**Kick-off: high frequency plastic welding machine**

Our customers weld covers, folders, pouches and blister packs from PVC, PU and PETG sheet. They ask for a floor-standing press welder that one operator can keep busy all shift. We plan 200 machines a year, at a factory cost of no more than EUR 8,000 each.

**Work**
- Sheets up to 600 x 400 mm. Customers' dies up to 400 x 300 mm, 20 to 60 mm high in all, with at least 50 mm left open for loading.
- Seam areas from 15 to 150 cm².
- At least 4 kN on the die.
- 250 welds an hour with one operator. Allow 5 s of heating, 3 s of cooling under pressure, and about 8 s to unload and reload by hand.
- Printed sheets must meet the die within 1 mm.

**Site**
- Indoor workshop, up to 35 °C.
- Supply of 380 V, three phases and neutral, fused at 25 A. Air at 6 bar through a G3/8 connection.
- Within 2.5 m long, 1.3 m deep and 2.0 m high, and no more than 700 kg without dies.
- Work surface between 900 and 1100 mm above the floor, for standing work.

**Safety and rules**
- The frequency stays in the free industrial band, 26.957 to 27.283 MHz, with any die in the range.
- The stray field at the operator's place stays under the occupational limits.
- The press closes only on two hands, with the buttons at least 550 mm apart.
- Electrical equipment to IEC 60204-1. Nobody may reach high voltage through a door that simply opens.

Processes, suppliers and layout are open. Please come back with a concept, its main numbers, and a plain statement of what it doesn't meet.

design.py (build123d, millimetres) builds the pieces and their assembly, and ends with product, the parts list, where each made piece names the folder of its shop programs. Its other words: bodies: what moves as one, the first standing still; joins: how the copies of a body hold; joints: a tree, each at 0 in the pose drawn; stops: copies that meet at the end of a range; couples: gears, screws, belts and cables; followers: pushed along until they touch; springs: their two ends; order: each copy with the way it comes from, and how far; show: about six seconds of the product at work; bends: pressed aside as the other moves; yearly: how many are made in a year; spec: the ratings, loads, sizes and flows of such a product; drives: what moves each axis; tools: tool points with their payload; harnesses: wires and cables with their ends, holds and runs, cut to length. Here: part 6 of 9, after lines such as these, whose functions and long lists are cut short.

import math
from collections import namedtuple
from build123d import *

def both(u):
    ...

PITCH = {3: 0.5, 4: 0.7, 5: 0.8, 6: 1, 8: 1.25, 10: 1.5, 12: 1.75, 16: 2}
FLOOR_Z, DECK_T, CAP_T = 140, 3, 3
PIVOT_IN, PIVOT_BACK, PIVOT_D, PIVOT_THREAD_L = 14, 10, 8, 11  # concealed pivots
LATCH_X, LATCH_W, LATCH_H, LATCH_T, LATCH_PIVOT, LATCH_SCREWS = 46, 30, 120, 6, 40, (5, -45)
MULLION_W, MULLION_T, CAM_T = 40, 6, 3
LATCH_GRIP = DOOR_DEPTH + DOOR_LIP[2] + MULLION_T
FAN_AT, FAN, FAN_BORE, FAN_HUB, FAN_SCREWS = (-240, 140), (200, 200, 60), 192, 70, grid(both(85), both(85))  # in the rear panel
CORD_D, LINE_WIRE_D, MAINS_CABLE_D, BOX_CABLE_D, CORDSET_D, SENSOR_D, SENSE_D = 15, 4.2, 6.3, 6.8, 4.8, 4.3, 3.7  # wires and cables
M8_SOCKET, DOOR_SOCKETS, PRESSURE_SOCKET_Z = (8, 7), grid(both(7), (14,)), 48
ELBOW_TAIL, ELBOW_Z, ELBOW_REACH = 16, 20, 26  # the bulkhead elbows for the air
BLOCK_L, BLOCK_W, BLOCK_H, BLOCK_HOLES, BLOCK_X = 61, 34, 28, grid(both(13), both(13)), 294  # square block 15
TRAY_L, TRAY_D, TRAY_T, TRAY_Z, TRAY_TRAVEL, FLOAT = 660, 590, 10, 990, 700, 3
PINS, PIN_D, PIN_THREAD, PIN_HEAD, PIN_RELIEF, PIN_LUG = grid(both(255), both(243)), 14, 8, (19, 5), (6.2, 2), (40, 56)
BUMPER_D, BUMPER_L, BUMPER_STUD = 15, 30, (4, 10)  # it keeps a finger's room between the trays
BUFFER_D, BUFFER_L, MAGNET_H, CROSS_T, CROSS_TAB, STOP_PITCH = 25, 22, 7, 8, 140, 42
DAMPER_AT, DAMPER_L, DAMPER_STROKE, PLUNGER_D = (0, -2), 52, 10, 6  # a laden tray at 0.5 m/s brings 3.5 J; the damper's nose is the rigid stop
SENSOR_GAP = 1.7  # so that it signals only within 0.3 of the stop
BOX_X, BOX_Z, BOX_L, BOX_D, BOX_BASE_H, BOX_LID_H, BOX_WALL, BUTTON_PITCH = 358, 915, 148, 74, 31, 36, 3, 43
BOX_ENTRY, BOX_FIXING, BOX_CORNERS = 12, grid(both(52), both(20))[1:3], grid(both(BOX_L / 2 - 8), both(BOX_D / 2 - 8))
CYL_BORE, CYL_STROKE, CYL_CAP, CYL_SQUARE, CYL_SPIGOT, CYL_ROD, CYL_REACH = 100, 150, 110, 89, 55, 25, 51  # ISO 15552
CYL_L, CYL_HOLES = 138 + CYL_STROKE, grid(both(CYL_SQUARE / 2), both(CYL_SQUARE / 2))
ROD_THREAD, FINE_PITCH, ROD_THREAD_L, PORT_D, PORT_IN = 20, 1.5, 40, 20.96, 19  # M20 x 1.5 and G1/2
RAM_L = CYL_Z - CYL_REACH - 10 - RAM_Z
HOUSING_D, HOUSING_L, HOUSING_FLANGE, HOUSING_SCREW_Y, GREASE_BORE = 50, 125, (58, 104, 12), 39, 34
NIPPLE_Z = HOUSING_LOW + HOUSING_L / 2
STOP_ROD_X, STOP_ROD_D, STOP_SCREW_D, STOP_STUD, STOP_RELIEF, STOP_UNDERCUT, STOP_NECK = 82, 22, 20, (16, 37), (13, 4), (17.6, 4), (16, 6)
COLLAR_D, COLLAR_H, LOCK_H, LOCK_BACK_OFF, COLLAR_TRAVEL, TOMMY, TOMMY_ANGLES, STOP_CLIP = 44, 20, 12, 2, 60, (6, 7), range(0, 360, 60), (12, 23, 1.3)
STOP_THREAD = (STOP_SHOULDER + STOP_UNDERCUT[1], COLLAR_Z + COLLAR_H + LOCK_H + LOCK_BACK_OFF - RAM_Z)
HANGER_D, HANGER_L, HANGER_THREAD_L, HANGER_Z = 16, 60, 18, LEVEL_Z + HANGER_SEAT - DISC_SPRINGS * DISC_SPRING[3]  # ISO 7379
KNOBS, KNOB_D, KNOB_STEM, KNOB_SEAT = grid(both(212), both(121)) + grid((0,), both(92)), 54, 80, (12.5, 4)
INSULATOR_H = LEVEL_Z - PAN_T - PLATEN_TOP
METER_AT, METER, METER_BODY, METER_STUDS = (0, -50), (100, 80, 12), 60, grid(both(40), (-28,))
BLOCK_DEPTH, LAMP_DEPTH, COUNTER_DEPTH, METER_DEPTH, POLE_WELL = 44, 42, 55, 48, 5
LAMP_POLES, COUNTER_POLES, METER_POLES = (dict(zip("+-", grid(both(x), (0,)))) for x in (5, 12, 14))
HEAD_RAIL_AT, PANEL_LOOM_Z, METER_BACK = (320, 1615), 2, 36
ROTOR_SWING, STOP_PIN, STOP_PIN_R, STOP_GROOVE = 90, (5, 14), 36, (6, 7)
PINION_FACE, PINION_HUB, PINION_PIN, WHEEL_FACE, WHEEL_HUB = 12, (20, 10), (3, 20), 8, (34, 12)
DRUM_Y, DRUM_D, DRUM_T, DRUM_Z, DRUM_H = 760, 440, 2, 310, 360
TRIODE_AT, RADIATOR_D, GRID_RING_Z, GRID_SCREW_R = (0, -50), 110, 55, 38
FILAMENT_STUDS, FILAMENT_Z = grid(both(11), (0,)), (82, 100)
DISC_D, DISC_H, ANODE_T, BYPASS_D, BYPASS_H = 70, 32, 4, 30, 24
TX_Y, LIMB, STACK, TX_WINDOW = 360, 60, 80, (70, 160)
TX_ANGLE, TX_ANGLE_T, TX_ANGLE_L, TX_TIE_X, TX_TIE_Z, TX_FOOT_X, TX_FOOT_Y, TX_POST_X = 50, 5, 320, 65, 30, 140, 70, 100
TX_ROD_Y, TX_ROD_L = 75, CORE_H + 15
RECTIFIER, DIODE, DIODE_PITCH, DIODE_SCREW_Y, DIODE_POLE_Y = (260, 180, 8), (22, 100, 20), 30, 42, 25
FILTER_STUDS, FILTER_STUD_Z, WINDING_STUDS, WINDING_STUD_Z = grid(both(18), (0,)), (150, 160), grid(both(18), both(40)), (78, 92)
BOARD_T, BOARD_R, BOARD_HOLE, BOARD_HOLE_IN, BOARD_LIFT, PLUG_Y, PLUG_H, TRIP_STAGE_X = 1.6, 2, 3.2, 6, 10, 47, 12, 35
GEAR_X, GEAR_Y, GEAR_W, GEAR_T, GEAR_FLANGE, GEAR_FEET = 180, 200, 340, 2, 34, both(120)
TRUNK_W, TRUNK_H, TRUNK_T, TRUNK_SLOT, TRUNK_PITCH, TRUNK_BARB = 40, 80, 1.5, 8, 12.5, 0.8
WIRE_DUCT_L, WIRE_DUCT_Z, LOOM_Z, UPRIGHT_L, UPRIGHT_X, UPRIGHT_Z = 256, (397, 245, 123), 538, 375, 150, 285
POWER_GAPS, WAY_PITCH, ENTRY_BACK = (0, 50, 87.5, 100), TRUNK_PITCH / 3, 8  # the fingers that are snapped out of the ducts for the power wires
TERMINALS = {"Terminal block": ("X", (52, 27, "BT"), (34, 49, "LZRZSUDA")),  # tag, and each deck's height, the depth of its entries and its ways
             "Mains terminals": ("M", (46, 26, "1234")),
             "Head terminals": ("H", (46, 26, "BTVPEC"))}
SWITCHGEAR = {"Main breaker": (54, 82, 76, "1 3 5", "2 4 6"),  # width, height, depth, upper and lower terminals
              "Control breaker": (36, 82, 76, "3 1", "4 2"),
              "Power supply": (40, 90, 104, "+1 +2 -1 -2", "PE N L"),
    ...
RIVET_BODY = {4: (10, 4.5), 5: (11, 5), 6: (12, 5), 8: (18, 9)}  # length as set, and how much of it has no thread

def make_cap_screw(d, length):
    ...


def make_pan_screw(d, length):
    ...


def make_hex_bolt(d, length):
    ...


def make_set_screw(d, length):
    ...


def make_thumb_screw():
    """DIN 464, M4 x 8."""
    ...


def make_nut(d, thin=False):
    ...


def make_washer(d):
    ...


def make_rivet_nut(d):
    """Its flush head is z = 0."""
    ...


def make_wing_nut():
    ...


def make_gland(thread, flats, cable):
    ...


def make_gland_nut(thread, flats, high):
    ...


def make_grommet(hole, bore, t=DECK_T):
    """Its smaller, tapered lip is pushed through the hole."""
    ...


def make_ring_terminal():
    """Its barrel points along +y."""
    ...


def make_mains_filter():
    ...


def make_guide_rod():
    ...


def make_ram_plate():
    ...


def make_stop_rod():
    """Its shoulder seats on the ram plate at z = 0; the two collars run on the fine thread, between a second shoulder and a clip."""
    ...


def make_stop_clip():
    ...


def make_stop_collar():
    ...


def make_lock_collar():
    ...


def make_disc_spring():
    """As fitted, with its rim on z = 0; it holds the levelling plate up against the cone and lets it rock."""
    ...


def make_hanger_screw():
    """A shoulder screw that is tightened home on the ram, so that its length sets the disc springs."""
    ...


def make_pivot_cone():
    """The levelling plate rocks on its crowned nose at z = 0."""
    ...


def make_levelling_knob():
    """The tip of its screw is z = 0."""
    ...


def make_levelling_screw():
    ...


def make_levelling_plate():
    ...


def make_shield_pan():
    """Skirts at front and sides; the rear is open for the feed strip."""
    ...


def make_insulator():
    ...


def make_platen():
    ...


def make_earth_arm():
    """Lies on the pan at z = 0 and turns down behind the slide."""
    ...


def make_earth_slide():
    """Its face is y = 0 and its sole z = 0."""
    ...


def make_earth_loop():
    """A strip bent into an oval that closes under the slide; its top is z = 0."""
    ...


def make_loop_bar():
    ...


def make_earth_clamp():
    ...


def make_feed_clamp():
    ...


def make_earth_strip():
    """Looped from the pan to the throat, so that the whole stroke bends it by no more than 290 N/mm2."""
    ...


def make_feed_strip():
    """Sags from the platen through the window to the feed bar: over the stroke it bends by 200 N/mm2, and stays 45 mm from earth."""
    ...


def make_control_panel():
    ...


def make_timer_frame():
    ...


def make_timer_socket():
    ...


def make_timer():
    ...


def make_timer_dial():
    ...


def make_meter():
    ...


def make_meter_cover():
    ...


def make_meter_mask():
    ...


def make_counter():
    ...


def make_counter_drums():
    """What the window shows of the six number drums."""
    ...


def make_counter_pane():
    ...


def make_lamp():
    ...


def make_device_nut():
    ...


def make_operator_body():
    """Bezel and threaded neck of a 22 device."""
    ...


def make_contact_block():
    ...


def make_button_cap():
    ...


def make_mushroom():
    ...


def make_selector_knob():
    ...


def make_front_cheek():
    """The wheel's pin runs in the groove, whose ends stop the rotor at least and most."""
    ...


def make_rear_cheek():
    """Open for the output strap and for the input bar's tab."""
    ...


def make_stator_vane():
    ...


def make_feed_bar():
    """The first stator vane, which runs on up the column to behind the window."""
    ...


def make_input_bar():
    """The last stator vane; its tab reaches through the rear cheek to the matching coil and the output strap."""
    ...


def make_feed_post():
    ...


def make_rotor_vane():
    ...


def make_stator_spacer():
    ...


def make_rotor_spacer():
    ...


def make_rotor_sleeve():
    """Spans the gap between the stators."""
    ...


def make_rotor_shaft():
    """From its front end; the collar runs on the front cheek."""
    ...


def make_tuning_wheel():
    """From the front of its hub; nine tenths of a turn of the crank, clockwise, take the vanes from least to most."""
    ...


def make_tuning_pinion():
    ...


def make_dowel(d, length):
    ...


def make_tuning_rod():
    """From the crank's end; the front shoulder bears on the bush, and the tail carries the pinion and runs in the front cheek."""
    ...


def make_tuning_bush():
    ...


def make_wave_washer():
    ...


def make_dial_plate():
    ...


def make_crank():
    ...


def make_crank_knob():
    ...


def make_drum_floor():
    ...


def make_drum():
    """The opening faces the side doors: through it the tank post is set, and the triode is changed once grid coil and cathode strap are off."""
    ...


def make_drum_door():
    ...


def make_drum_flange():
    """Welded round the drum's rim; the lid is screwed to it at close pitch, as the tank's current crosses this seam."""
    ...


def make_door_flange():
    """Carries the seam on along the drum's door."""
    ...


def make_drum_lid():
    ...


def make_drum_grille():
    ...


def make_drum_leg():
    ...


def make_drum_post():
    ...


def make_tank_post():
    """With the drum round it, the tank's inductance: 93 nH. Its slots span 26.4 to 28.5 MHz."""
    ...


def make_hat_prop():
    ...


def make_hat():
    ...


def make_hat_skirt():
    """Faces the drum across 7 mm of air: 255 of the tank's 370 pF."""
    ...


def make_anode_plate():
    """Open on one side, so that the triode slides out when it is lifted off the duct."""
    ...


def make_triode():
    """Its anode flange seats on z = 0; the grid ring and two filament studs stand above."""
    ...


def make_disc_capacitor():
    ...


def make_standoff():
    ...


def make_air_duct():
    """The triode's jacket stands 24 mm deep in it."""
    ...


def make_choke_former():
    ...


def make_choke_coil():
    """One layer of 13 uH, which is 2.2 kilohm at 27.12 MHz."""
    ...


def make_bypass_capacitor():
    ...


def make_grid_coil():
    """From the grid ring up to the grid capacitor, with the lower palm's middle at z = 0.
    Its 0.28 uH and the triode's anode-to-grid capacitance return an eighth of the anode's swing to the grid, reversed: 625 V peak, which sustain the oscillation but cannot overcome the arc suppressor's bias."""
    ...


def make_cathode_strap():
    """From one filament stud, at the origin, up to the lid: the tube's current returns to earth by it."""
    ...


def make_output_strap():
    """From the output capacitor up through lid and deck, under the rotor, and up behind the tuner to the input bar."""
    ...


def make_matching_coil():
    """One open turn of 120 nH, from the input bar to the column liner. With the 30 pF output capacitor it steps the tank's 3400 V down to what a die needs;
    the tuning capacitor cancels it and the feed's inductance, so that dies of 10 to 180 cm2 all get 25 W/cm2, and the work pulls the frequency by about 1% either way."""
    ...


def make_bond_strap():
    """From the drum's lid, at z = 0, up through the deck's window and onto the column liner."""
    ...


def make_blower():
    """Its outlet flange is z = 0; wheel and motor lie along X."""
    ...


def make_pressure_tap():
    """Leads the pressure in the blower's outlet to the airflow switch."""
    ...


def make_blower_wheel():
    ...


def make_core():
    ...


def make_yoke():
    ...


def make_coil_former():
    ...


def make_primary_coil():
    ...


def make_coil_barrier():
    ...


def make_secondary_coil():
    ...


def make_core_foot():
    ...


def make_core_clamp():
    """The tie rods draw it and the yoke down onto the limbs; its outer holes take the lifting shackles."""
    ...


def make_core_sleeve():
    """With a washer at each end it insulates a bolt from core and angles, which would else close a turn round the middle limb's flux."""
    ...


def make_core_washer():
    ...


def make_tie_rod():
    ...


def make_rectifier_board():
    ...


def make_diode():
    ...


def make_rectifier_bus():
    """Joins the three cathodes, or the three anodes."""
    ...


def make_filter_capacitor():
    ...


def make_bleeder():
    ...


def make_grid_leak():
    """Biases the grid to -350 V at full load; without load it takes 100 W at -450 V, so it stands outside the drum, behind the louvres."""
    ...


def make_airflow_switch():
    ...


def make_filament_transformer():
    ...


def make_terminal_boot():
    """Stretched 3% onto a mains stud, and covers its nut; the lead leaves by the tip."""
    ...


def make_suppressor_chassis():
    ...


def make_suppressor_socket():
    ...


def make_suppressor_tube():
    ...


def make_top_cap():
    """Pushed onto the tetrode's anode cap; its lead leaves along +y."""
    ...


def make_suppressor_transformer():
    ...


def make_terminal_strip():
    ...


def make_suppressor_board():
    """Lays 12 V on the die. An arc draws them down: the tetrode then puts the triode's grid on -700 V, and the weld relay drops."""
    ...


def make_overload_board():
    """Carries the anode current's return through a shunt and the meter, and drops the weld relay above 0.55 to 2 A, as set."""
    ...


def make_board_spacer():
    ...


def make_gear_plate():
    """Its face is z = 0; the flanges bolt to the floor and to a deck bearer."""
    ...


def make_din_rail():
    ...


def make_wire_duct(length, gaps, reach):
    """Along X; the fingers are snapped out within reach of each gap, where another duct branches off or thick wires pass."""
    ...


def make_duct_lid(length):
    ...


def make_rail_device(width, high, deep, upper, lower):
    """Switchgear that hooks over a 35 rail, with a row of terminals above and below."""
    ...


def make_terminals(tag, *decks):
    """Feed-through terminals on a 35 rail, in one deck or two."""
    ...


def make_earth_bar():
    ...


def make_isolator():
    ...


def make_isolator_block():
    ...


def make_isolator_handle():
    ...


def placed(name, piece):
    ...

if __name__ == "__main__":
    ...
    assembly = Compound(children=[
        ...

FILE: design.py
        *placed("Ram plate", make_ram_plate()),  # Ram plate
        *placed("Ram screw", make_cap_screw(8, 25)),  # Ram screw
        *placed("Guide rod", make_guide_rod()),  # Guide rod
        *placed("Guide bolt", make_hex_bolt(12, 40)),  # Guide bolt
        *placed("Stop rod", make_stop_rod()),  # Stop rod
        *placed("Stop rod nut", make_nut(STOP_STUD[0])),  # Stop rod nut
        *placed("Stop collar", make_stop_collar()),  # Stop collar
        *placed("Lock collar", make_lock_collar()),  # Lock collar
        *placed("Stop clip", make_stop_clip()),  # Stop clip
        *placed("Pivot cone", make_pivot_cone()),  # Pivot cone
        *placed("Levelling plate", make_levelling_plate()),  # Levelling plate
        *placed("Hanger washer", make_disc_spring()),  # Hanger washer
        *placed("Hanger screw", make_hanger_screw()),  # Hanger screw
        *placed("Levelling screw", make_levelling_screw()),  # Levelling screw
        *placed("Levelling knob", make_levelling_knob()),  # Levelling knob
        *placed("Shield pan", make_shield_pan()),  # Shield pan
        *placed("Insulator", make_insulator()),  # Insulator
        *placed("Insulator screw", make_cap_screw(10, 20)),  # Insulator screw
        *placed("Platen", make_platen()),  # Platen
        *placed("Platen screw", make_cap_screw(10, 40)),  # Platen screw
        *placed("Earth arm", make_earth_arm()),  # Earth arm
        *placed("Arm screw", make_pan_screw(6, 12)),  # Arm screw
        *placed("Arm nut", make_nut(6)),  # Arm nut
        *placed("Earth slide", make_earth_slide()),  # Earth slide
        *placed("Slide bolt", make_hex_bolt(6, 16)),  # Slide bolt
        *placed("Wing nut", make_wing_nut()),  # Wing nut
        *placed("Earth loop", make_earth_loop()),  # Earth loop
        *placed("Loop bar", make_loop_bar()),  # Loop bar
        *placed("Loop screw", make_pan_screw(4, 10)),  # Loop screw
        *placed("Earth strip", make_earth_strip()),  # Earth strip
        *placed("Earth clamp", make_earth_clamp()),  # Earth clamp
        *placed("Earth screw", make_hex_bolt(5, 16)),  # Earth screw
        *placed("Earth nut", make_nut(5)),  # Earth nut
        *placed("Feed strip", make_feed_strip()),  # Feed strip
        *placed("Feed clamp", make_feed_clamp()),  # Feed clamp
        *placed("Feed bolt", make_hex_bolt(6, 16)),  # Feed bolt
        *placed("Feed nut", make_nut(6)),  # Feed nut
        *placed("Control panel", make_control_panel()),  # Control panel
        *placed("Panel screw", make_pan_screw(4, 6)),  # Panel screw
        *placed("Timer frame", make_timer_frame()),  # Timer frame
        *placed("Timer screw", make_pan_screw(3, 8)),  # Timer screw
        *placed("Timer", make_timer()),  # Timer
        *placed("Timer dial", make_timer_dial()),  # Timer dial
        *placed("Timer socket", make_timer_socket()),  # Timer socket
        *placed("Meter", make_meter()),  # Meter
        *placed("Meter mask", make_meter_mask()),  # Meter mask
        *placed("Meter cover", make_meter_cover()),  # Meter cover
        *placed("Meter nut", make_nut(4)),  # Meter nut
        *placed("Meter pole nut", make_nut(5)),  # Meter pole nut
        *placed("Counter", make_counter()),  # Counter
        *placed("Counter drums", make_counter_drums()),  # Counter drums
        *placed("Counter pane", make_counter_pane()),  # Counter pane
        *placed("Green lamp", make_lamp()),  # Green lamp
        *placed("Amber lamp", make_lamp()),  # Amber lamp
        *placed("Red lamp", make_lamp()),  # Red lamp
        *placed("Lamp nut", make_device_nut()),  # Lamp nut
        *placed("Start button", make_operator_body()),  # Start button
        *placed("Start cap", make_button_cap()),  # Start cap
        *placed("Raise button", make_operator_body()),  # Raise button
        *placed("Raise cap", make_button_cap()),  # Raise cap
        *placed("Emergency stop", make_operator_body()),  # Emergency stop
        *placed("Mushroom", make_mushroom()),  # Mushroom
        *placed("Selector", make_operator_body()),  # Selector
        *placed("Selector knob", make_selector_knob()),  # Selector knob
        *placed("Contact block", make_contact_block()),  # Contact block
        *placed("Stop contact block", make_contact_block()),  # Stop contact block
        *placed("Head rail", make_din_rail()),  # Head rail
        *placed("Head rail screw", make_pan_screw(4, 6)),  # Head rail screw
        *placed("Head terminals", make_terminals(*TERMINALS["Head terminals"])),  # Head terminals
        *placed("Front cheek", make_front_cheek()),  # Front cheek
        *placed("Rear cheek", make_rear_cheek()),  # Rear cheek
        *placed("Cheek screw", make_cap_screw(5, 25)),  # Cheek screw
        *placed("Feed bar", make_feed_bar()),  # Feed bar
        *placed("Input bar", make_input_bar()),  # Input bar
        *placed("Feed post", make_feed_post()),  # Feed post
        *placed("Feed post bolt", make_hex_bolt(6, 20)),  # Feed post bolt
        *placed("Stator vane", make_stator_vane()),  # Stator vane
        *placed("Stator spacer", make_stator_spacer()),  # Stator spacer
        *placed("Stator screw", make_hex_bolt(8, 70)),  # Stator screw
        *placed("Stator nut", make_nut(8)),  # Stator nut
        *placed("Rotor shaft", make_rotor_shaft()),  # Rotor shaft
        *placed("Rotor vane", make_rotor_vane()),  # Rotor vane
        *placed("Rotor spacer", make_rotor_spacer()),  # Rotor spacer
        *placed("Rotor sleeve", make_rotor_sleeve()),  # Rotor sleeve
        *placed("Rotor nut", make_nut(12)),  # Rotor nut
        *placed("Tuning wheel", make_tuning_wheel()),  # Tuning wheel
        *placed("Tuning pinion", make_tuning_pinion()),  # Tuning pinion
        *placed("Pinion pin", make_dowel(*PINION_PIN)),  # Pinion pin
        *placed("Wheel pin", make_dowel(*STOP_PIN)),  # Wheel pin
        *placed("Set screw", make_set_screw(5, 8)),  # Set screw
        *placed("Wheel set screw", make_set_screw(5, 12)),  # Wheel set screw
        *placed("Tuning rod", make_tuning_rod()),  # Tuning rod
        *placed("Tuning bush", make_tuning_bush()),  # Tuning bush
        *placed("Dial plate", make_dial_plate()),  # Dial plate
        *placed("Dial screw", make_pan_screw(3, 6)),  # Dial screw
        *placed("Wave washer", make_wave_washer()),  # Wave washer
        *placed("Crank", make_crank()),  # Crank
        *placed("Crank knob", make_crank_knob()),  # Crank knob
        *placed("Output strap", make_output_strap()),  # Output strap
        *placed("Matching coil", make_matching_coil()),  # Matching coil
        *placed("Coil rivet nut", make_rivet_nut(5)),  # Coil rivet nut
        *placed("Coil bolt", make_hex_bolt(5, 16)),  # Coil bolt
        *placed("Bond strap", make_bond_strap()),  # Bond strap
        *placed("Strap screw", make_pan_screw(5, 8)),  # Strap screw
        *placed("Lap bolt", make_hex_bolt(6, 12)),  # Lap bolt
        *placed("Lap nut", make_nut(6)),  # Lap nut
        *placed("Drum floor", make_drum_floor()),  # Drum floor
        *placed("Drum", make_drum()),  # Drum
        *placed("Drum door", make_drum_door()),  # Drum door
        *placed("Drum door screw", make_pan_screw(5, 8)),  # Drum door screw
        *placed("Drum flange", make_drum_flange()),  # Drum flange
        *placed("Door flange", make_door_flange()),  # Door flange
        *placed("Seam screw", make_pan_screw(4, 10)),  # Seam screw
        *placed("Door seam screw", make_thumb_screw()),  # Door seam screw
        *placed("Drum leg", make_drum_leg()),  # Drum leg
        *placed("Drum post", make_drum_post()),  # Drum post
        *placed("Drum lid", make_drum_lid()),  # Drum lid
        *placed("Lid bolt", make_hex_bolt(8, 20)),  # Lid bolt
        *placed("Leg bolt", make_hex_bolt(8, 20)),  # Leg bolt
        *placed("Drum grille", make_drum_grille()),  # Drum grille
        *placed("Grille screw", make_pan_screw(4, 8)),  # Grille screw
        *placed("Tank post", make_tank_post()),  # Tank post
        *placed("Tank washer", make_washer(8)),  # Tank washer
        *placed("Tank bolt", make_hex_bolt(8, 20)),  # Tank bolt
        *placed("Hat prop", make_hat_prop()),  # Hat prop
        *placed("Prop bolt", make_hex_bolt(6, 16)),  # Prop bolt
        *placed("Hat", make_hat()),  # Hat
        *placed("Hat skirt", make_hat_skirt()),  # Hat skirt
        *placed("Blocking capacitor", make_disc_capacitor()),  # Blocking capacitor
        *placed("Anode standoff", make_standoff()),  # Anode standoff
        *placed("Output capacitor", make_disc_capacitor()),  # Output capacitor
        *placed("Output bolt", make_hex_bolt(6, 10)),  # Output bolt
        *placed("Anode bolt", make_hex_bolt(6, 12)),  # Anode bolt
        *placed("Anode plate", make_anode_plate()),  # Anode plate
        *placed("Triode", make_triode()),  # Triode
        *placed("Triode screw", make_thumb_screw()),  # Triode screw
        *placed("Air duct", make_air_duct()),  # Air duct
        *placed("Disc capacitor", make_disc_capacitor()),  # Disc capacitor
        *placed("Choke former", make_choke_former()),  # Choke former
        *placed("Choke coil", make_choke_coil()),  # Choke coil
        *placed("Choke bolt", make_hex_bolt(6, 20)),  # Choke bolt
        *placed("Choke terminal", make_hex_bolt(6, 12)),  # Choke terminal
        *placed("Bypass capacitor", make_bypass_capacitor()),  # Bypass capacitor
        *placed("Hanging bolt", make_hex_bolt(6, 12)),  # Hanging bolt
        *placed("Sense bolt", make_hex_bolt(6, 14)),  # Sense bolt
        *placed("Terminal bolt", make_hex_bolt(6, 8)),  # Terminal bolt
        *placed("Grid coil", make_grid_coil()),  # Grid coil
        *placed("Grid bolt", make_hex_bolt(6, 10)),  # Grid bolt
        *placed("Grid screw", make_thumb_screw()),  # Grid screw
        *placed("Cathode strap", make_cathode_strap()),  # Cathode strap
        *placed("Filament lug", make_ring_terminal()),  # Filament lug
        *placed("Filament nut", make_nut(6)),  # Filament nut
        *placed("Blower", make_blower()),  # Blower
        *placed("Blower wheel", make_blower_wheel()),  # Blower wheel
        *placed("Pressure tap", make_pressure_tap()),  # Pressure tap
        *placed("Tap nut", make_nut(5)),  # Tap nut
        *placed("Blower screw", make_hex_bolt(5, 12)),  # Blower screw
        *placed("Core", make_core()),  # Core
        *placed("Yoke", make_yoke()),  # Yoke
        *placed("Coil former", make_coil_former()),  # Coil former
        *placed("Primary coil", make_primary_coil()),  # Primary coil
        *placed("Coil barrier", make_coil_barrier()),  # Coil barrier
        *placed("Secondary coil", make_secondary_coil()),  # Secondary coil
        *placed("Core foot", make_core_foot()),  # Core foot
        *placed("Core clamp", make_core_clamp()),  # Core clamp
        *placed("Core sleeve", make_core_sleeve()),  # Core sleeve
        *placed("Core washer", make_core_washer()),  # Core washer
        *placed("Core bolt", make_hex_bolt(10, 110)),  # Core bolt
        *placed("Core nut", make_nut(10)),  # Core nut
        *placed("Tie rod", make_tie_rod()),  # Tie rod
        *placed("Tie rod nut", make_nut(8)),  # Tie rod nut
        *placed("Transformer bolt", make_hex_bolt(10, 70)),  # Transformer bolt
        *placed("Transformer nut", make_nut(10)),  # Transformer nut
        *placed("Rectifier standoff", make_standoff()),  # Rectifier standoff
        *placed("Rectifier bolt", make_hex_bolt(6, 14)),  # Rectifier bolt
        *placed("Rectifier board", make_rectifier_board()),  # Rectifier board
        *placed("Diode", make_diode()),  # Diode
        *placed("Diode screw", make_pan_screw(4, 10)),  # Diode screw
        *placed("Rectifier bus", make_rectifier_bus()),  # Rectifier bus
        *placed("Pole screw", make_pan_screw(4, 6)),  # Pole screw
        *placed("Filter capacitor", make_filter_capacitor()),  # Filter capacitor
        *placed("Capacitor nut", make_nut(5)),  # Capacitor nut
        *placed("Bleeder", make_bleeder()),  # Bleeder
        *placed("Damping resistor", make_bleeder()),  # Damping resistor
        *placed("Minus resistor", make_bleeder()),  # Minus resistor
        *placed("Grid leak", make_grid_leak()),  # Grid leak
        *placed("Filament transformer", make_filament_transformer()),  # Filament transformer
        *placed("Terminal boot", make_terminal_boot()),  # Terminal boot
        *placed("Airflow switch", make_airflow_switch()),  # Airflow switch
        *placed("Floor screw", make_pan_screw(5, 8)),  # Floor screw
        *placed("Suppressor chassis", make_suppressor_chassis()),  # Suppressor chassis
        *placed("Suppressor socket", make_suppressor_socket()),  # Suppressor socket
        *placed("Suppressor tube", make_suppressor_tube()),  # Suppressor tube
        *placed("Top cap", make_top_cap()),  # Top cap
        *placed("Suppressor transformer", make_suppressor_transformer()),  # Suppressor transformer
        *placed("Terminal strip", make_terminal_strip()),  # Terminal strip
        *placed("Strip screw", make_pan_screw(3, 6)),  # Strip screw
        *placed("Suppressor screw", make_pan_screw(3, 6)),  # Suppressor screw
        *placed("Suppressor board", make_suppressor_board()),  # Suppressor board
        *placed("Overload board", make_overload_board()),  # Overload board
        *placed("Board spacer", make_board_spacer()),  # Board spacer
        *placed("Board screw", make_pan_screw(3, 6)),  # Board screw
        *placed("Gear plate", make_gear_plate()),  # Gear plate
        *placed("Plate grommet", make_grommet(BOX_ENTRY, 7, GEAR_T)),  # Plate grommet
        *placed("Gear plate bolt", make_hex_bolt(6, 10)),  # Gear plate bolt
        *placed("Gear head bolt", make_hex_bolt(6, 16)),  # Gear head bolt
        *placed("DIN rail", make_din_rail()),  # DIN rail
        *placed("Wire duct", make_wire_duct(WIRE_DUCT_L, POWER_GAPS, TRUNK_PITCH / 2)),  # Wire duct
        *placed("Upright duct", make_wire_duct(UPRIGHT_L, [z - UPRIGHT_Z for z in WIRE_DUCT_Z], TRUNK_W / 2)),  # Upright duct
        *placed("Duct lid", make_duct_lid(WIRE_DUCT_L)),  # Duct lid
        *placed("Upright lid", make_duct_lid(UPRIGHT_L)),  # Upright lid
        *placed("Earth bar", make_earth_bar()),  # Earth bar
        *placed("Gear screw", make_pan_screw(4, 6)),  # Gear screw
        *placed("Main breaker", make_rail_device(*SWITCHGEAR["Main breaker"])),  # Main breaker
        *placed("Control breaker", make_rail_device(*SWITCHGEAR["Control breaker"])),  # Control breaker
        *placed("Power supply", make_rail_device(*SWITCHGEAR["Power supply"])),  # Power supply
        *placed("Safety relay", make_rail_device(*SWITCHGEAR["Safety relay"])),  # Safety relay
        *placed("Two-hand relay", make_rail_device(*SWITCHGEAR["Two-hand relay"])),  # Two-hand relay
        *placed("Warm-up timer", make_rail_device(*SWITCHGEAR["Warm-up timer"])),  # Warm-up timer
        *placed("Contactor", make_rail_device(*SWITCHGEAR["Contactor"])),  # Contactor
        *placed("Relay", make_rail_device(*SWITCHGEAR["Relay"])),  # Relay
        *placed("Guided relay", make_rail_device(*SWITCHGEAR["Guided relay"])),  # Guided relay
        *placed("Motor fuse", make_rail_device(*SWITCHGEAR["Motor fuse"])),  # Motor fuse
        *placed("Filament fuse", make_rail_device(*SWITCHGEAR["Filament fuse"])),  # Filament fuse
        *placed("Suppressor fuse", make_rail_device(*SWITCHGEAR["Suppressor fuse"])),  # Suppressor fuse
        *placed("Terminal block", make_terminals(*TERMINALS["Terminal block"])),  # Terminal block
        *placed("Mains terminals", make_terminals(*TERMINALS["Mains terminals"])),  # Mains terminals
        *placed("Isolator", make_isolator()),  # Isolator
        *placed("Isolator handle", make_isolator_handle()),  # Isolator handle
        *placed("Isolator block", make_isolator_block()),  # Isolator block
        *placed("Mains gland", make_gland(25, 30, CORD_D)),  # Mains gland
        *placed("Gland nut", make_gland_nut(25, 32, 6)),  # Gland nut
        *placed("Mains filter", make_mains_filter()),  # Mains filter
        *placed("Filter screw", make_pan_screw(4, 8)),  # Filter screw
        *placed("Filter nut", make_nut(4)),  # Filter nut
    ])


# The pieces
STEEL, SHEET, FREE_STEEL = "mild steel S235", "steel DC01", "free-cutting steel 11SMnPb30"
ALU, ALU_SHEET, BRASS, G10 = "aluminium 6061-T6", "aluminium 5052-H32", "brass C360", "G10 laminate"
WHITE, BLUE, DIAL_BLUE, LAMINATE, PAPER = "#f4f3ea paint", "#1f66d8 paint", "#33508f paint", "#b9c27a plastic", "#b98a4e plastic"


def made(material, finish, **more):
    return {"material": material, "finish": finish, **more}


def bought(name, finish=None, grams=None, **more):
    return {key: value for key, value in {"bought": name, "finish": finish, "grams": grams, **more}.items() if value}


def male(d, pitch, start, end, x=0, y=0):
    return {"male": True, "d": d, "pitch": pitch, "from": [x, y, start], "to": [x, y, end]}


def female(*sizes):
    return {**male(*sizes), "male": False}


def both_ends(d, pitch, length, depth):
    return [female(d, pitch, 0, depth), female(d, pitch, length, length - depth)]


def rivet_nut(d, grams):
    length, plain = RIVET_BODY[d]
    return bought(f"rivet nut M{d}, flush head", "zinc steel", grams, threads=[female(d, PITCH[d], -plain, -length)])


NECK = male(22, 1, 0, -18)
THUMB_SCREW = bought("knurled thumb screw DIN 464 M4 x 8", "brass", 9, threads=[male(4, 0.7, 0, -8)])
CYL_PORTS = [{"male": False, "d": PORT_D, "pitch": 1.814, "from": [0, CYL_CAP / 2, z], "to": [0, CYL_CAP / 2 - 15, z]} for z in (PORT_IN, CYL_L - PORT_IN)]
AIR_INLET = {"male": False, "d": 16.66, "pitch": 1.337, "from": [88, 0, 42], "to": [75, 0, 42]}
NIPPLE_PORT = {"male": False, "d": 6, "pitch": 1, "from": [HOUSING_D / 2, 0, NIPPLE_Z], "to": [GREASE_BORE / 2, 0, NIPPLE_Z]}
DOOR_THREADS = [{"male": False, "d": 8, "pitch": 1, "from": [x, -10 - M8_SOCKET[1], z], "to": [x, -10, z]} for x, z in DOOR_SOCKETS[:1]]

PIECES = {
    "Foot plate": made(STEEL, WHITE),
    "Leg": made(STEEL, WHITE),
    "Leg cap": made(STEEL, WHITE),
    "Front rail": made(STEEL, WHITE),
    "Left rail": made(STEEL, WHITE),
    "Rear rail": made(STEEL, WHITE),
    "Right rail": made(STEEL, WHITE),
    "Floor bearer": made(STEEL, WHITE),
    "Deck bearer": made(STEEL, WHITE),
    "Crush tube": made(STEEL, WHITE),
    "Floor": made(STEEL, WHITE),
    "Deck": made(STEEL, WHITE),
    "Mullion": made(STEEL, WHITE),
    "Front door": made(SHEET, BLUE),
    "Front latch door": made(SHEET, BLUE),
    "Side door": made(SHEET, BLUE),
    "Side latch door": made(SHEET, BLUE),
    "Door lip": made(SHEET, BLUE),
    "Rivet nut": rivet_nut(6, 3),
    "Catch rivet nut": rivet_nut(4, 1),
    "Panel rivet nut": rivet_nut(5, 2),
    "Table rivet nut": rivet_nut(8, 6),
    "Clinch nut M3": bought("CLINCH M3"),
    "Clinch nut M4": bought("CLINCH M4"),
    "Clinch nut M5": bought("CLINCH M5"),
    "Clinch nut M6": bought("CLINCH M6"),
    "Door pivot": bought("shoulder screw 8 x 4.5, M6", "zinc steel", 9, threads=[male(6, 1, 0, -PIVOT_THREAD_L)]),
    "Door washer": bought("nylon spacer 8.2 x 14 x 3", "white plastic", 0.4, material="PA6"),
    "Latch case": bought("flat cabinet latch 30 x 120 with key lock", "chrome", 110, threads=[female(4, 0.7, 0, 5.3, 0, y) for y in LATCH_SCREWS]),
    "Latch handle": bought("flat cabinet latch 30 x 120 with key lock", "chrome", 70, threads=[female(4, 0.7, -LATCH_GRIP - CAM_T, 9 - LATCH_GRIP)]),
    "Latch cam": bought("latch cam 50, square 7", "zinc steel", 18),
    "Cam screw": bought("ISO7045 M4x8"),
    "Latch screw": bought("ISO7045 M4x6"),
    "Door catch": bought("magnetic door catch 40 N", "white plastic", 25),
    "Door switch": bought("door interlock switch 24 V, non-contact, two channels, M8 plug and socket", "black plastic", 25, threads=DOOR_THREADS),
    "End plug": bought("M8 bridging plug, four pins", "black plastic", 4, threads=[male(8, 1, 0, 1 - M8_SOCKET[1])]),
    "Catch screw": bought("ISO7045 M4x16"),
    "Rear panel": made(SHEET, BLUE),
    "Right panel": made(SHEET, BLUE),
    "Inlet plate": made(SHEET, BLUE),
    "Cabinet fan": bought("axial fan 200 x 60 with external-rotor motor 220 V 65 W, 2600 rpm, with guard, thermal cut-out and socket", "black paint", 1300, threads=[female(5, 0.8, 0, -10, *hole) for hole in FAN_SCREWS]),
    "Fan wheel": bought("axial fan 200 x 60 with external-rotor motor 220 V 65 W, 2600 rpm, with guard, thermal cut-out and socket", "black plastic", 300),
    "Fan screw": bought("ISO7045 M5x8"),
    "Hatch": made(SHEET, WHITE),
    "Back cover": made(SHEET, WHITE),
    "Hand hole cover": made(SHEET, WHITE),
    "Cover screw": bought("ISO7045 M5x8"),
    "Cabinet screw": bought("ISO7045 M5x16"),
    "Earth stud": bought("weld stud M6 x 10 ISO 13918", "steel", 2, material=STEEL, threads=[male(6, 1, 1, 10)]),
    "Panel stud": bought("weld stud M6 x 10 ISO 13918, aluminium", "aluminium", 1, material=ALU_SHEET, threads=[male(6, 1, 1, 10)]),
    "Stud nut": bought("ISO4032 M6"),
    "Return stud": bought("weld stud M6 x 10 ISO 13918", "steel", 2, material=STEEL, threads=[male(6, 1, 1, 10)]),
    "Chassis stud": bought("weld stud M6 x 10 ISO 13918, aluminium", "aluminium", 1, material=ALU_SHEET, threads=[male(6, 1, 1, 10)]),
    "Return nut": bought("ISO4032 M6"),
    "Sensitivity plate": made(ALU_SHEET, DIAL_BLUE),
    "Sensitivity pot": bought("potentiometer 10k, slotted spindle", "zinc steel", 20, threads=[male(10, 0.75, 7, 0)]),
    "Pot nut": bought("panel nut M10 x 0.75", "nickel", 2, threads=[female(10, 0.75, 0, 2.5)]),
    "Harness grommet": bought("grommet 40 x 32", "black rubber", 6, material="rubber"),
    "Lid grommet": bought("grommet 40 x 32", "black rubber", 6, material="rubber"),
    "Grid grommet": bought("grommet 12 x 7", "black rubber", 1, material="rubber"),
    "Lead grommet": bought("grommet 16 x 10", "light grey rubber", 2, material="rubber"),
    "Tie mount": bought("self-adhesive cable tie mount 20 x 20, heat-stabilised PA66", "white plastic", 1),
    "Cleat stud": bought("weld stud M6 x 10 ISO 13918", "steel", 2, material=STEEL, threads=[male(6, 1, 1, 10)]),
    "Lead cleat": bought("stand-off cable cleat 4, M6, glass-filled nylon", "black plastic", 4, material="PA6-GF30", threads=[female(6, 1, 1, 12)]),
    "Left frame side": made(STEEL, WHITE),
    "Right frame side": made(STEEL, WHITE),
    "Harness conduit": made(STEEL, WHITE),
    "Conduit bush": bought("ribbed cable bush for square tube 30 x 1.5", "black rubber", 5, material="rubber"),
    "Trunk gland": bought("EMC cable gland M20 x 1.5, for 7 to 12", "nickel", 35, threads=[male(20, 1.5, 0, -8)]),
    "Wall nut": bought("lock nut M20 x 1.5, with teeth that cut through paint", "nickel", 6, threads=[female(20, 1.5, 0, 3.5)]),
    "Pedestal hood": made(STEEL, WHITE),
    "Pedestal front": made(STEEL, WHITE),
    "Foot bar": made(STEEL, WHITE),
    "Hood end": made(STEEL, WHITE),
    "Throat plate": made(STEEL, WHITE),
    "Head plate": made(STEEL, WHITE),
    "Head rib": made(STEEL, WHITE),
    "Panel frame": made(STEEL, WHITE),
    "Roof": made(STEEL, WHITE),
    "Back plate": made(STEEL, WHITE),
    "Anvil rib": made(STEEL, WHITE),
    "Frame bolt": bought("ISO4017 M10x70"),
    "Side grommet": bought("grommet 16 x 11 for 6 plate", "black rubber", 2, material="rubber"),
    "Throat liner": made(ALU_SHEET, "aluminium"),
    "Liner screw": bought("ISO7045 M5x8"),
    "Anvil": made("steel C45", "steel"),
    "Anvil screw": bought("ISO4762 M8x20"),
    "Return sheet": made(ALU_SHEET, "aluminium"),
    "Return screw": bought("ISO4017 M5x10"),
    "Column liner": made(ALU_SHEET, "aluminium"),
    "Sill screw": bought("ISO4017 M5x10"),
    "Table channel": made(STEEL, BLUE),
    "Cross plate": made(STEEL, BLUE),
    "Window grommet": bought("oblong grommet 110 x 34 for 8 plate", "black rubber", 10, material="rubber"),
    "Table end": made(STEEL, BLUE),
    "Corner lug": made(STEEL, BLUE),
    "Front bracket": made(STEEL, BLUE),
    "Rear bracket": made(STEEL, BLUE),
    "Table stay": made(STEEL, BLUE),
    "Table bolt": bought("ISO4017 M8x25"),
    "Front apron": made(STEEL, BLUE),
    "Rear apron": made(STEEL, BLUE),
    "Apron screw": bought("ISO10642 M6x14", "blackened steel"),
    "Guide rail": bought("profile rail guide 15 x 2080", "steel", 2950),
    "Rail screw": bought("ISO4762 M4x16"),
    "Runner block": bought("profile rail guide 15 x 2080", "steel", 180, threads=[female(4, 0.7, BLOCK_H, BLOCK_H - 7, *hole) for hole in BLOCK_HOLES]),
    "Carriage": made(STEEL, "zinc steel"),
    "Pin bush": bought("wrapped bush ISO 3547, 14 x 16 x 10, PTFE lined", "bronze", 3.5),
    "Carriage bumper": bought("rubber buffer 15 x 30, M4 stud", "black rubber", 9, threads=[male(4, 0.7, 0, -BUMPER_STUD[1])]),
    "Block screw": bought("ISO4762 M4x16"),
    "Tray spring": made("spring steel", "steel"),
    "Tray": made("aluminium tooling plate", "aluminium", threads=[female(PIN_THREAD, PITCH[PIN_THREAD], 0, TRAY_T, *pin) for pin in PINS]),
    "Tray pin": made(FREE_STEEL, "blackened steel", threads=[male(PIN_THREAD, PITCH[PIN_THREAD], PIN_RELIEF[1], TRAY_T - 1)]),
    "Buffer sheet": made("PET", "#c9c8c0 plastic"),
    "Tray buffer": bought("hydraulic shock absorber M12 x 1, stroke 10, 9 J, with stop face", "blackened steel", 30, threads=[male(12, 1, BUFFER_L, BUFFER_L - DAMPER_L)]),
    "Buffer plunger": bought("hydraulic shock absorber M12 x 1, stroke 10, 9 J, with stop face", "chrome", 5),
    "Buffer nut": bought("ISO4035 M12x1"),
    "Magnet mount": bought("rubber mount 25 x 15, 55 Shore A, M6 stud and socket", "black rubber", 18, threads=[male(6, 1, 0, -CROSS_T), female(6, 1, BUFFER_L - MAGNET_H, BUFFER_L - MAGNET_H - 7)]),
    "Tray magnet": bought("ferrite pot magnet 25 x 7, 40 N, M6 stud", "zinc steel", 20, threads=[male(6, 1, 0, -6)]),
    "Tray sensor": bought("proximity switch M12, range 2, 24 V, PNP, with lead", "chrome", 25, threads=[male(12, 1, BUFFER_L - SENSOR_GAP, -20)]),
    "Sensor nut": bought("ISO4035 M12x1"),
    "Button shelf": made("stainless steel 304", "stainless steel"),
    "Shelf screw": bought("ISO7045 M6x10"),
    "Button box": bought("button box 3 x 22, base", "black plastic", 75, threads=[female(4, 0.7, BOX_BASE_H, BOX_BASE_H - 12, *corner) for corner in BOX_CORNERS]),
    "Box grommet": bought("grommet 12 x 7", "black rubber", 1, material="rubber"),
    "Cable tie": bought("cable tie 3.6 x 100", "white plastic", 0.3),
    "Box screw": bought("ISO7045 M4x10"),
    "Box nut": bought("ISO4032 M4"),
    "Button box lid": bought("button box 3 x 22, lid", "#f7b811 plastic", 70),
    "Box lid screw": bought("ISO7045 M4x40"),
    "Pedestal gland": bought("GLAND M12", "white plastic"),
    "Bush housing": made("cast iron", "blackened steel", threads=[NIPPLE_PORT]),
    "Guide bush": made("bronze CuSn12", "bronze"),
    "Rod scraper": bought("rod wiper seal 30 x 38 x 5/8, NBR", "black rubber", 4, material="rubber NBR"),
    "Grease nipple": bought("grease nipple DIN 71412 A, M6", "zinc steel", 3, threads=[male(6, 1, 0, -5.5)]),
    "Housing screw": bought("ISO4762 M10x25"),
    "Cylinder riser": made(ALU, "aluminium"),
    "Cylinder": bought("air cylinder ISO 15552, 100 x 150, cushioned", "aluminium", 4300, threads=[female(10, 1.5, 0, 18, *hole) for hole in CYL_HOLES] + CYL_PORTS),
    "Piston rod": bought("air cylinder ISO 15552, 100 x 150, cushioned", "chrome", 1600, threads=[male(ROD_THREAD, FINE_PITCH, -CYL_REACH, -CYL_REACH - ROD_THREAD_L)]),
    "Stroke sensor": bought("cylinder reed switch 24 V with tie-rod clip and lead", "black plastic", 20),
    "Cylinder screw": bought("ISO4762 M10x75"),
    "Check valve": bought("pilot check valve with flow control, G1/2 to push-in 10", "nickel", 160, threads=[male(PORT_D, 1.814, 0, -10)]),
    "Flow control": bought("one-way flow control, G1/2 to push-in 10", "nickel", 95, threads=[male(PORT_D, 1.814, 0, -10)]),
    "Solenoid valve": bought("solenoid valve 5/2, spring return, 24 V 4.8 W, with suppressed plug lead", "aluminium", 380),
    "Valve screw": bought("ISO4762 M4x35"),
    "Pressure switch": bought("pressure switch 1 to 8 bar, 24 V, M8 socket, on a push-in manifold 10-4-10", "dark grey plastic", 110),
    "Exhaust switch": bought("pressure switch 0.1 to 1 bar, break contact, proof to 10 bar, 24 V, M8 socket, push-in 4", "dark grey plastic", 90),
    "Pressure switch screw": bought("ISO7045 M4x8"),
    "Air unit": bought("filter-regulator-lubricator G3/8 with gauge and lockable dump valve", "dark grey paint", 1100, threads=[AIR_INLET]),
    "Air unit screw": bought("ISO4762 M6x10"),
    "Air elbow": bought("push-in bulkhead elbow 10, M20 x 1.5", "nickel", 55, threads=[male(20, 1.5, 0, -ELBOW_TAIL)]),
    "Rod nut": bought("ISO4035 M20x1.5"),
    "Ram": made("steel C45", "chrome", threads=[female(ROD_THREAD, FINE_PITCH, RAM_L, RAM_L - 36)]),
    "Ram plate": made(STEEL, "zinc steel"),
    "Ram screw": bought("ISO4762 M8x25"),
    "Guide rod": made("steel C45", "chrome"),
    "Guide bolt": bought("ISO4017 M12x40"),
    "Stop rod": made("steel C45", "zinc steel", threads=[male(STOP_SCREW_D, FINE_PITCH, *STOP_THREAD), male(STOP_STUD[0], 2, -STOP_RELIEF[1], -STOP_STUD[1])]),
    "Stop rod nut": bought("ISO4032 M16"),
    "Stop collar": made("steel C45", "blackened steel", threads=[female(STOP_SCREW_D, FINE_PITCH, 0, COLLAR_H)]),
    "Lock collar": made("steel C45", "blackened steel", threads=[female(STOP_SCREW_D, FINE_PITCH, 0, LOCK_H)]),
    "Stop clip": bought("DIN6799 12"),
    "Pivot cone": made("steel C45", "chrome"),
    "Levelling plate": made(ALU, "aluminium"),
    "Hanger washer": bought("disc spring washer DIN 2093 A 31.5", "blackened steel", 7.8),
    "Hanger screw": bought("shoulder screw ISO 7379 16 x 60, M12", "blackened steel", 145, threads=[male(12, 1.75, -HANGER_L, -HANGER_L - HANGER_THREAD_L)]),
    "Levelling screw": bought("star knob 54 with stud M12 x 80", "zinc steel", 80, threads=[male(12, 1.75, KNOB_STEM, 0)]),

    "Levelling knob": bought("star knob 54 with stud M12 x 80", "#ee3038 plastic", 45),
    "Shield pan": made(ALU_SHEET, "aluminium"),
    "Insulator": bought("standoff insulator 60 x 77, M10, 10 kV", "#c01433 plastic", 340, threads=both_ends(10, 1.5, INSULATOR_H, 20)),
    "Insulator screw": bought("ISO4762 M10x20"),
    "Platen": made(ALU, "aluminium"),
    "Platen screw": bought("ISO4762 M10x40"),
    "Earth arm": made(ALU_SHEET, "aluminium"),
    "Arm screw": bought("ISO7045 M6x12"),
    "Arm nut": bought("ISO4032 M6"),
    "Earth slide": made(ALU_SHEET, "aluminium"),
    "Slide bolt": bought("ISO4017 M6x16"),
    "Wing nut": bought("DIN315 M6"),
    "Earth loop": made("phosphor bronze", "copper", flexible=True),
    "Loop bar": made(BRASS, "brass"),
    "Loop screw": bought("ISO7045 M4x10"),
    "Earth strip": made("phosphor bronze", "bronze", flexible=True),
    "Earth clamp": made(ALU, "aluminium"),
    "Earth screw": bought("ISO4017 M5x16"),
    "Earth nut": bought("ISO4032 M5"),
    "Feed strip": made("phosphor bronze", "copper", flexible=True),
    "Feed clamp": made(ALU, "aluminium"),
    "Feed bolt": bought("ISO4017 M6x16"),
    "Feed nut": bought("ISO4032 M6"),
    "Control panel": made(ALU_SHEET, "#1c3fc4 paint"),
    "Panel screw": bought("ISO7045 M4x6"),
    "Timer frame": bought("timer flush frame 52 x 88 with clip", "black plastic", 12),
    "Timer screw": bought("ISO7045 M3x8"),
    "Timer": bought("timer 0 to 10 s, 24 V 2 W", "#e4e4dc plastic", 140),
    "Timer dial": bought("timer 0 to 10 s, 24 V 2 W", "#a9aaa6 plastic", 8),
    "Timer socket": bought("octal socket with screw terminals at the back", "black plastic", 35),
    "Meter": bought("panel ammeter 100 x 80, 2 A DC", "#e6dcae plastic", 160, threads=[male(4, 0.7, 0, -12, *stud) for stud in METER_STUDS] + [male(5, 0.8, -METER_BACK, -METER_DEPTH, *stud) for stud in METER_POLES.values()]),
    "Meter mask": bought("panel ammeter 100 x 80, 2 A DC", "dark grey plastic", 5),
    "Meter cover": bought("panel ammeter 100 x 80, 2 A DC", "clear", 18),
    "Meter nut": bought("ISO4032 M4"),
    "Meter pole nut": bought("ISO4032 M5"),
    "Counter": bought("stroke counter 24 V 2 W with panel clip", "#ecebe4 plastic", 110),
    "Counter drums": bought("stroke counter 24 V 2 W with panel clip", "black plastic", 2),
    "Counter pane": bought("stroke counter 24 V 2 W with panel clip", "clear", 1),
    "Green lamp": bought("pilot lamp 22, green, 24 V 0.5 W", "#1f6a55 plastic", 20, threads=[NECK]),
    "Amber lamp": bought("pilot lamp 22, amber, 24 V 0.5 W", "#e8722a plastic", 20, threads=[NECK]),
    "Red lamp": bought("pilot lamp 22, red, 24 V 0.5 W", "#b02244 plastic", 20, threads=[NECK]),
    "Lamp nut": bought("lamp ring nut M22 x 1", "black plastic", 2, threads=[female(22, 1, 0, 6)]),
    "Start button": bought("push button 22, green", "chrome", 30, threads=[NECK]),
    "Start cap": bought("push button 22, green", "#2c6e5a plastic", 4),
    "Raise button": bought("push button 22, red", "chrome", 30, threads=[NECK]),
    "Raise cap": bought("push button 22, red", "#c8304a plastic", 4),
    "Emergency stop": bought("emergency stop button 22, mushroom 40", "chrome", 30, threads=[NECK]),
    "Mushroom": bought("emergency stop button 22, mushroom 40", "#e8173d plastic", 15),
    "Selector": bought("selector switch 22, two positions", "chrome", 30, threads=[NECK]),
    "Selector knob": bought("selector switch 22, two positions", "black plastic", 7),
    "Contact block": bought("switch contact block, 1 NO and 1 NC, 24 V 3 A", "dark grey plastic", 30, threads=[female(22, 1, 0, 17)]),
    "Stop contact block": bought("switch contact block, 2 NC, 24 V 3 A", "dark grey plastic", 30, threads=[female(22, 1, 0, 17)]),
    "Head rail": bought("DIN rail 35 x 7.5 x 250", "zinc steel", 85),
    "Head rail screw": bought("ISO7045 M4x6"),
    "Head terminals": bought("terminal block, 38 ways 1.5 mm2, rail clip", "grey plastic", 225),
    "Front cheek": made(G10, LAMINATE),
    "Rear cheek": made(G10, LAMINATE),
    "Cheek screw": bought("ISO4762 M5x25"),
    "Feed bar": made("copper", "copper"),
    "Input bar": made("copper", "copper"),
    "Feed post": made("PTFE", "white plastic"),
    "Feed post bolt": bought("ISO4017 M6x20"),
    "Stator vane": made(ALU_SHEET, "aluminium"),
    "Stator spacer": made(ALU, "aluminium"),
    "Stator screw": bought("ISO4017 M8x70"),
    "Stator nut": bought("ISO4032 M8"),
    "Rotor shaft": made(BRASS, "brass"),
    "Rotor vane": made(ALU_SHEET, "aluminium"),
    "Rotor spacer": made(ALU, "aluminium"),
    "Rotor sleeve": made(ALU, "aluminium"),
    "Rotor nut": bought("ISO4032 M12"),
    "Tuning wheel": made("phenolic laminate", "#8a5a30 plastic"),
    "Tuning pinion": made(BRASS, "brass"),
    "Pinion pin": bought("ISO2338 3x20"),
    "Wheel pin": bought("ISO2338 5x14"),
    "Set screw": bought("ISO4026 M5x8"),
    "Wheel set screw": bought("ISO4026 M5x12"),
    "Tuning rod": made(G10, LAMINATE),
    "Tuning bush": made(BRASS, "nickel"),
    "Dial plate": made(ALU_SHEET, DIAL_BLUE),
    "Dial screw": bought("ISO7045 M3x6"),
    "Wave washer": bought("wave washer 24 x 13 x 0.25, light spring, 0.85 free, 60 N as fitted", "blackened steel", 1, material="spring steel", flexible=True),
    "Crank": made(ALU, "aluminium"),
    "Crank knob": bought("ball handle 34, M8 stud", "black plastic", 35, threads=[male(8, 1.25, 0, -8)]),
    "Output strap": made("copper", "copper"),
    "Matching coil": made("copper", "copper"),
    "Coil rivet nut": rivet_nut(5, 2),
    "Coil bolt": bought("ISO4017 M5x16"),
    "Bond strap": made("copper", "copper"),
    "Strap screw": bought("ISO7045 M5x8"),
    "Lap bolt": bought("ISO4017 M6x12"),
    "Lap nut": bought("ISO4032 M6"),
    "Drum floor": made(ALU_SHEET, "aluminium"),
    "Drum": made(ALU_SHEET, "aluminium"),
    "Drum door": made(ALU_SHEET, "aluminium"),
    "Drum door screw": bought("ISO7045 M5x8"),
    "Drum flange": made(ALU_SHEET, "aluminium"),
    "Door flange": made(ALU_SHEET, "aluminium"),
    "Seam screw": bought("ISO7045 M4x10"),
    "Door seam screw": THUMB_SCREW,
    "Drum leg": made(ALU, "aluminium", threads=[male(8, 1.25, DRUM_Z - FLOOR_Z, DRUM_Z - FLOOR_Z + 15)]),
    "Drum post": made(ALU, "aluminium", threads=both_ends(8, 1.25, DRUM_H, 22)),
    "Drum lid": made(ALU_SHEET, "aluminium"),
    "Lid bolt": bought("ISO4017 M8x20"),
    "Leg bolt": bought("ISO4017 M8x20"),
    "Drum grille": made(ALU_SHEET, "aluminium"),
    "Grille screw": bought("ISO7045 M4x8"),
    "Tank post": made(ALU, "aluminium"),
    "Tank washer": bought("ISO7089 M8"),
    "Tank bolt": bought("ISO4017 M8x20"),
    "Hat prop": made("PTFE", "white plastic"),
    "Prop bolt": bought("ISO4017 M6x16"),
    "Hat": made(ALU_SHEET, "aluminium"),
    "Hat skirt": made(ALU_SHEET, "aluminium"),
    "Blocking capacitor": bought("ceramic disc capacitor 1000 pF 12 kV", "#d9a765 paint", 190, threads=both_ends(6, 1, DISC_H, 11)),
    "Anode standoff": bought("steatite standoff 24 x 32, M6", "white paint", 38, threads=both_ends(6, 1, DISC_H, 11)),
    "Output capacitor": bought("ceramic disc capacitor 30 pF 15 kV 40 A", "#d9a765 paint", 170, threads=both_ends(6, 1, DISC_H, 11)),
    "Output bolt": bought("ISO4017 M6x10"),
    "Anode bolt": bought("ISO4017 M6x12"),
    "Anode plate": made(ALU_SHEET, "aluminium"),
    "Triode": bought("air-cooled power triode 5 kW, filament 12.6 V 32 A", "copper", 2800, threads=[female(4, 0.7, GRID_RING_Z, GRID_RING_Z - 4, GRID_SCREW_R, 0), *[male(6, 1, *FILAMENT_Z, *stud) for stud in FILAMENT_STUDS]]),
    "Triode screw": THUMB_SCREW,
    "Air duct": made("filament-wound GRP", LAMINATE),
    "Disc capacitor": bought("ceramic disc capacitor 500 pF 12 kV", "#d9a765 paint", 180, threads=both_ends(6, 1, DISC_H, 11)),
    "Choke former": made(G10, LAMINATE),
    "Choke coil": made("copper winding", "copper"),
    "Choke bolt": bought("ISO4017 M6x20"),
    "Choke terminal": bought("ISO4017 M6x12"),
    "Bypass capacitor": bought("ceramic doorknob capacitor 2200 pF 3 kV", "#d9a765 paint", 55, threads=both_ends(6, 1, BYPASS_H, 10)),
    "Hanging bolt": bought("ISO4017 M6x12"),
    "Sense bolt": bought("ISO4017 M6x14"),
    "Terminal bolt": bought("ISO4017 M6x8"),
    "Grid coil": made("copper", "copper"),
    "Grid bolt": bought("ISO4017 M6x10"),
    "Grid screw": THUMB_SCREW,
    "Cathode strap": made("copper", "copper"),
    "Filament lug": bought("ring terminal M6, 10 mm2", "copper", 4),
    "Filament nut": bought("ISO4032 M6"),
    "Blower": bought("centrifugal blower with motor 220 V 120 W, 2800 rpm, thermal cut-out and lead", "black paint", 3000),
    "Blower wheel": bought("centrifugal blower with motor 220 V 120 W, 2800 rpm, thermal cut-out and lead", "zinc steel", 500),
    "Pressure tap": bought("hose nipple M5 to 4", "brass", 3, threads=[male(5, 0.8, 0, -8)]),
    "Tap nut": bought("ISO4032 M5"),
    "Blower screw": bought("ISO4017 M5x12"),
    "Core": made("electrical steel M400-50A", "steel"),
    "Yoke": made("electrical steel M400-50A", "steel"),
    "Coil former": made("insulation winding", PAPER),
    "Primary coil": made("copper winding", "copper"),
    "Coil barrier": made("insulation winding", PAPER),
    "Secondary coil": made("copper winding", "copper"),
    "Core foot": made(STEEL, "zinc steel", threads=[female(8, 1.25, 0, TX_ANGLE_T, x, TX_ROD_Y - STACK / 2) for x in both(TX_TIE_X)]),
    "Core clamp": made(STEEL, "zinc steel"),
    "Core sleeve": bought("insulating bolt sleeve M10 x 90, epoxy glass", LAMINATE, 8, material=G10),
    "Core washer": bought("insulating washer M10, 22 x 2, epoxy glass", LAMINATE, 1, material=G10),
    "Core bolt": bought("ISO4017 M10x110"),
    "Core nut": bought("ISO4032 M10"),
    "Tie rod": bought("threaded rod DIN 976 M8 x 295", "zinc steel", 95, threads=[male(8, 1.25, 0, TX_ROD_L)]),
    "Tie rod nut": bought("ISO4032 M8"),
    "Transformer bolt": bought("ISO4017 M10x70"),
    "Transformer nut": bought("ISO4032 M10"),
    "Rectifier standoff": bought("steatite standoff 24 x 32, M6", "white paint", 38, threads=both_ends(6, 1, DISC_H, 11)),
    "Rectifier bolt": bought("ISO4017 M6x14"),
    "Rectifier board": made(G10, LAMINATE),
    "Diode": bought("silicon diode stack 15 kV 1 A", "black plastic", 70, threads=[female(4, 0.7, DIODE[2], DIODE[2] - 8, 0, y) for y in both(DIODE_POLE_Y)]),
    "Diode screw": bought("ISO7045 M4x10"),
    "Rectifier bus": made("copper", "nickel"),
    "Pole screw": bought("ISO7045 M4x6"),
    "Filter capacitor": bought("oil capacitor 0.5 uF 8 kV", "grey paint", 850, threads=[male(5, 0.8, *FILTER_STUD_Z, *stud) for stud in FILTER_STUDS]),
    "Capacitor nut": bought("ISO4032 M5"),
    "Bleeder": bought("bleeder resistor 1M 100 W on brackets", "#2f7a45 paint", 220),
    "Damping resistor": bought("wirewound resistor 1k5 100 W on insulated brackets", "#2f7a45 paint", 220),
    "Minus resistor": bought("wirewound resistor 47R 100 W on brackets", "#2f7a45 paint", 220),
    "Grid leak": bought("wirewound resistor 2k 300 W on brackets", "#2f7a45 paint", 560),
    "Filament transformer": bought("filament transformer 220 V to 12.6 V, 450 VA", "dark grey paint", 5800, threads=[male(6, 1, *WINDING_STUD_Z, *stud) for stud in WINDING_STUDS]),
    "Terminal boot": bought("insulating stud boot M6", "red rubber", 3, material="silicone"),
    "Airflow switch": bought("differential pressure switch 50 to 500 Pa, 24 V", "light grey plastic", 120),
    "Floor screw": bought("ISO7045 M5x8"),
    "Suppressor chassis": made(ALU_SHEET, "aluminium"),
    "Suppressor socket": bought("ceramic tube socket, five pins", "white paint", 30),
    "Suppressor tube": bought("beam tetrode with top cap, heater 6.3 V", "clear", 60, material="glass"),
    "Top cap": bought("ceramic anode cap 10", "white paint", 8),
    "Suppressor transformer": bought("transformer 220 V to 6.3 and 250 V, 15 VA", "dark grey paint", 420),
    "Terminal strip": bought("barrier terminal strip, six ways, 20 A 600 V", "black plastic", 40),
    "Strip screw": bought("ISO7045 M3x6"),
    "Suppressor screw": bought("ISO7045 M3x6"),
    "Suppressor board": made("FR4", "green plastic"),
    "Overload board": made("FR4", "green plastic"),
    "Board spacer": bought("hexagon spacer M3 x 10", "brass", 2, threads=[male(3, 0.5, 0, -5), female(3, 0.5, BOARD_LIFT, 3)]),
    "Board screw": bought("ISO7045 M3x6"),
    "Gear plate": made("galvanised steel DX51D", "zinc steel"),
    "Plate grommet": bought("grommet 12 x 7 for 2 plate", "black rubber", 1, material="rubber"),
    "Gear plate bolt": bought("ISO4017 M6x10"),
    "Gear head bolt": bought("ISO4017 M6x16"),
    "DIN rail": bought("DIN rail 35 x 7.5 x 250", "zinc steel", 85),
    "Wire duct": bought("slotted wire duct 40 x 80 x 256", "grey plastic", 65),
    "Upright duct": bought("slotted wire duct 40 x 80 x 375", "grey plastic", 85),
    "Duct lid": bought("PVC duct lid 40 x 256", "grey plastic", 25),
    "Upright lid": bought("PVC duct lid 40 x 375", "grey plastic", 35),
    "Earth bar": bought("earth bar, ten ways", "brass", 95),
    "Gear screw": bought("ISO7045 M4x6"),
    "Main breaker": bought("circuit breaker 3P 20 A 400 V, curve D, rail clip", "light grey plastic", 330),
    "Control breaker": bought("circuit breaker 2P 6 A 230 V, curve D, rail clip", "light grey plastic", 220),
    "Power supply": bought("power supply 220 V to 24 V 60 W, rail clip", "grey plastic", 330),
    "Safety relay": bought("safety relay 24 V 2 W, two channels, monitored reset, rail clip", "yellow plastic", 190),
    "Two-hand relay": bought("two-hand control relay 24 V 2 W, 0.5 s, with feedback loop, rail clip", "yellow plastic", 190),
    "Warm-up timer": bought("on-delay relay 10 min, 24 V 1 W, rail clip", "light grey plastic", 70),
    "Contactor": bought("contactor 3P 25 A, 1 NO and 1 NC mirror contact, coil 24 V 5 W, rail clip", "dark grey plastic", 520),
    "Relay": bought("relay 2 CO 8 A, coil 24 V 1 W, on socket with rail clip", "#d98a2b plastic", 65),
    "Guided relay": bought("force-guided relay 2 NO and 1 NC, coil 24 V 1 W, rail clip", "red plastic", 120),
    "Motor fuse": bought("fuse terminal with fuse 5 x 20, T 1.6 A 250 V, rail clip", "black plastic", 18),
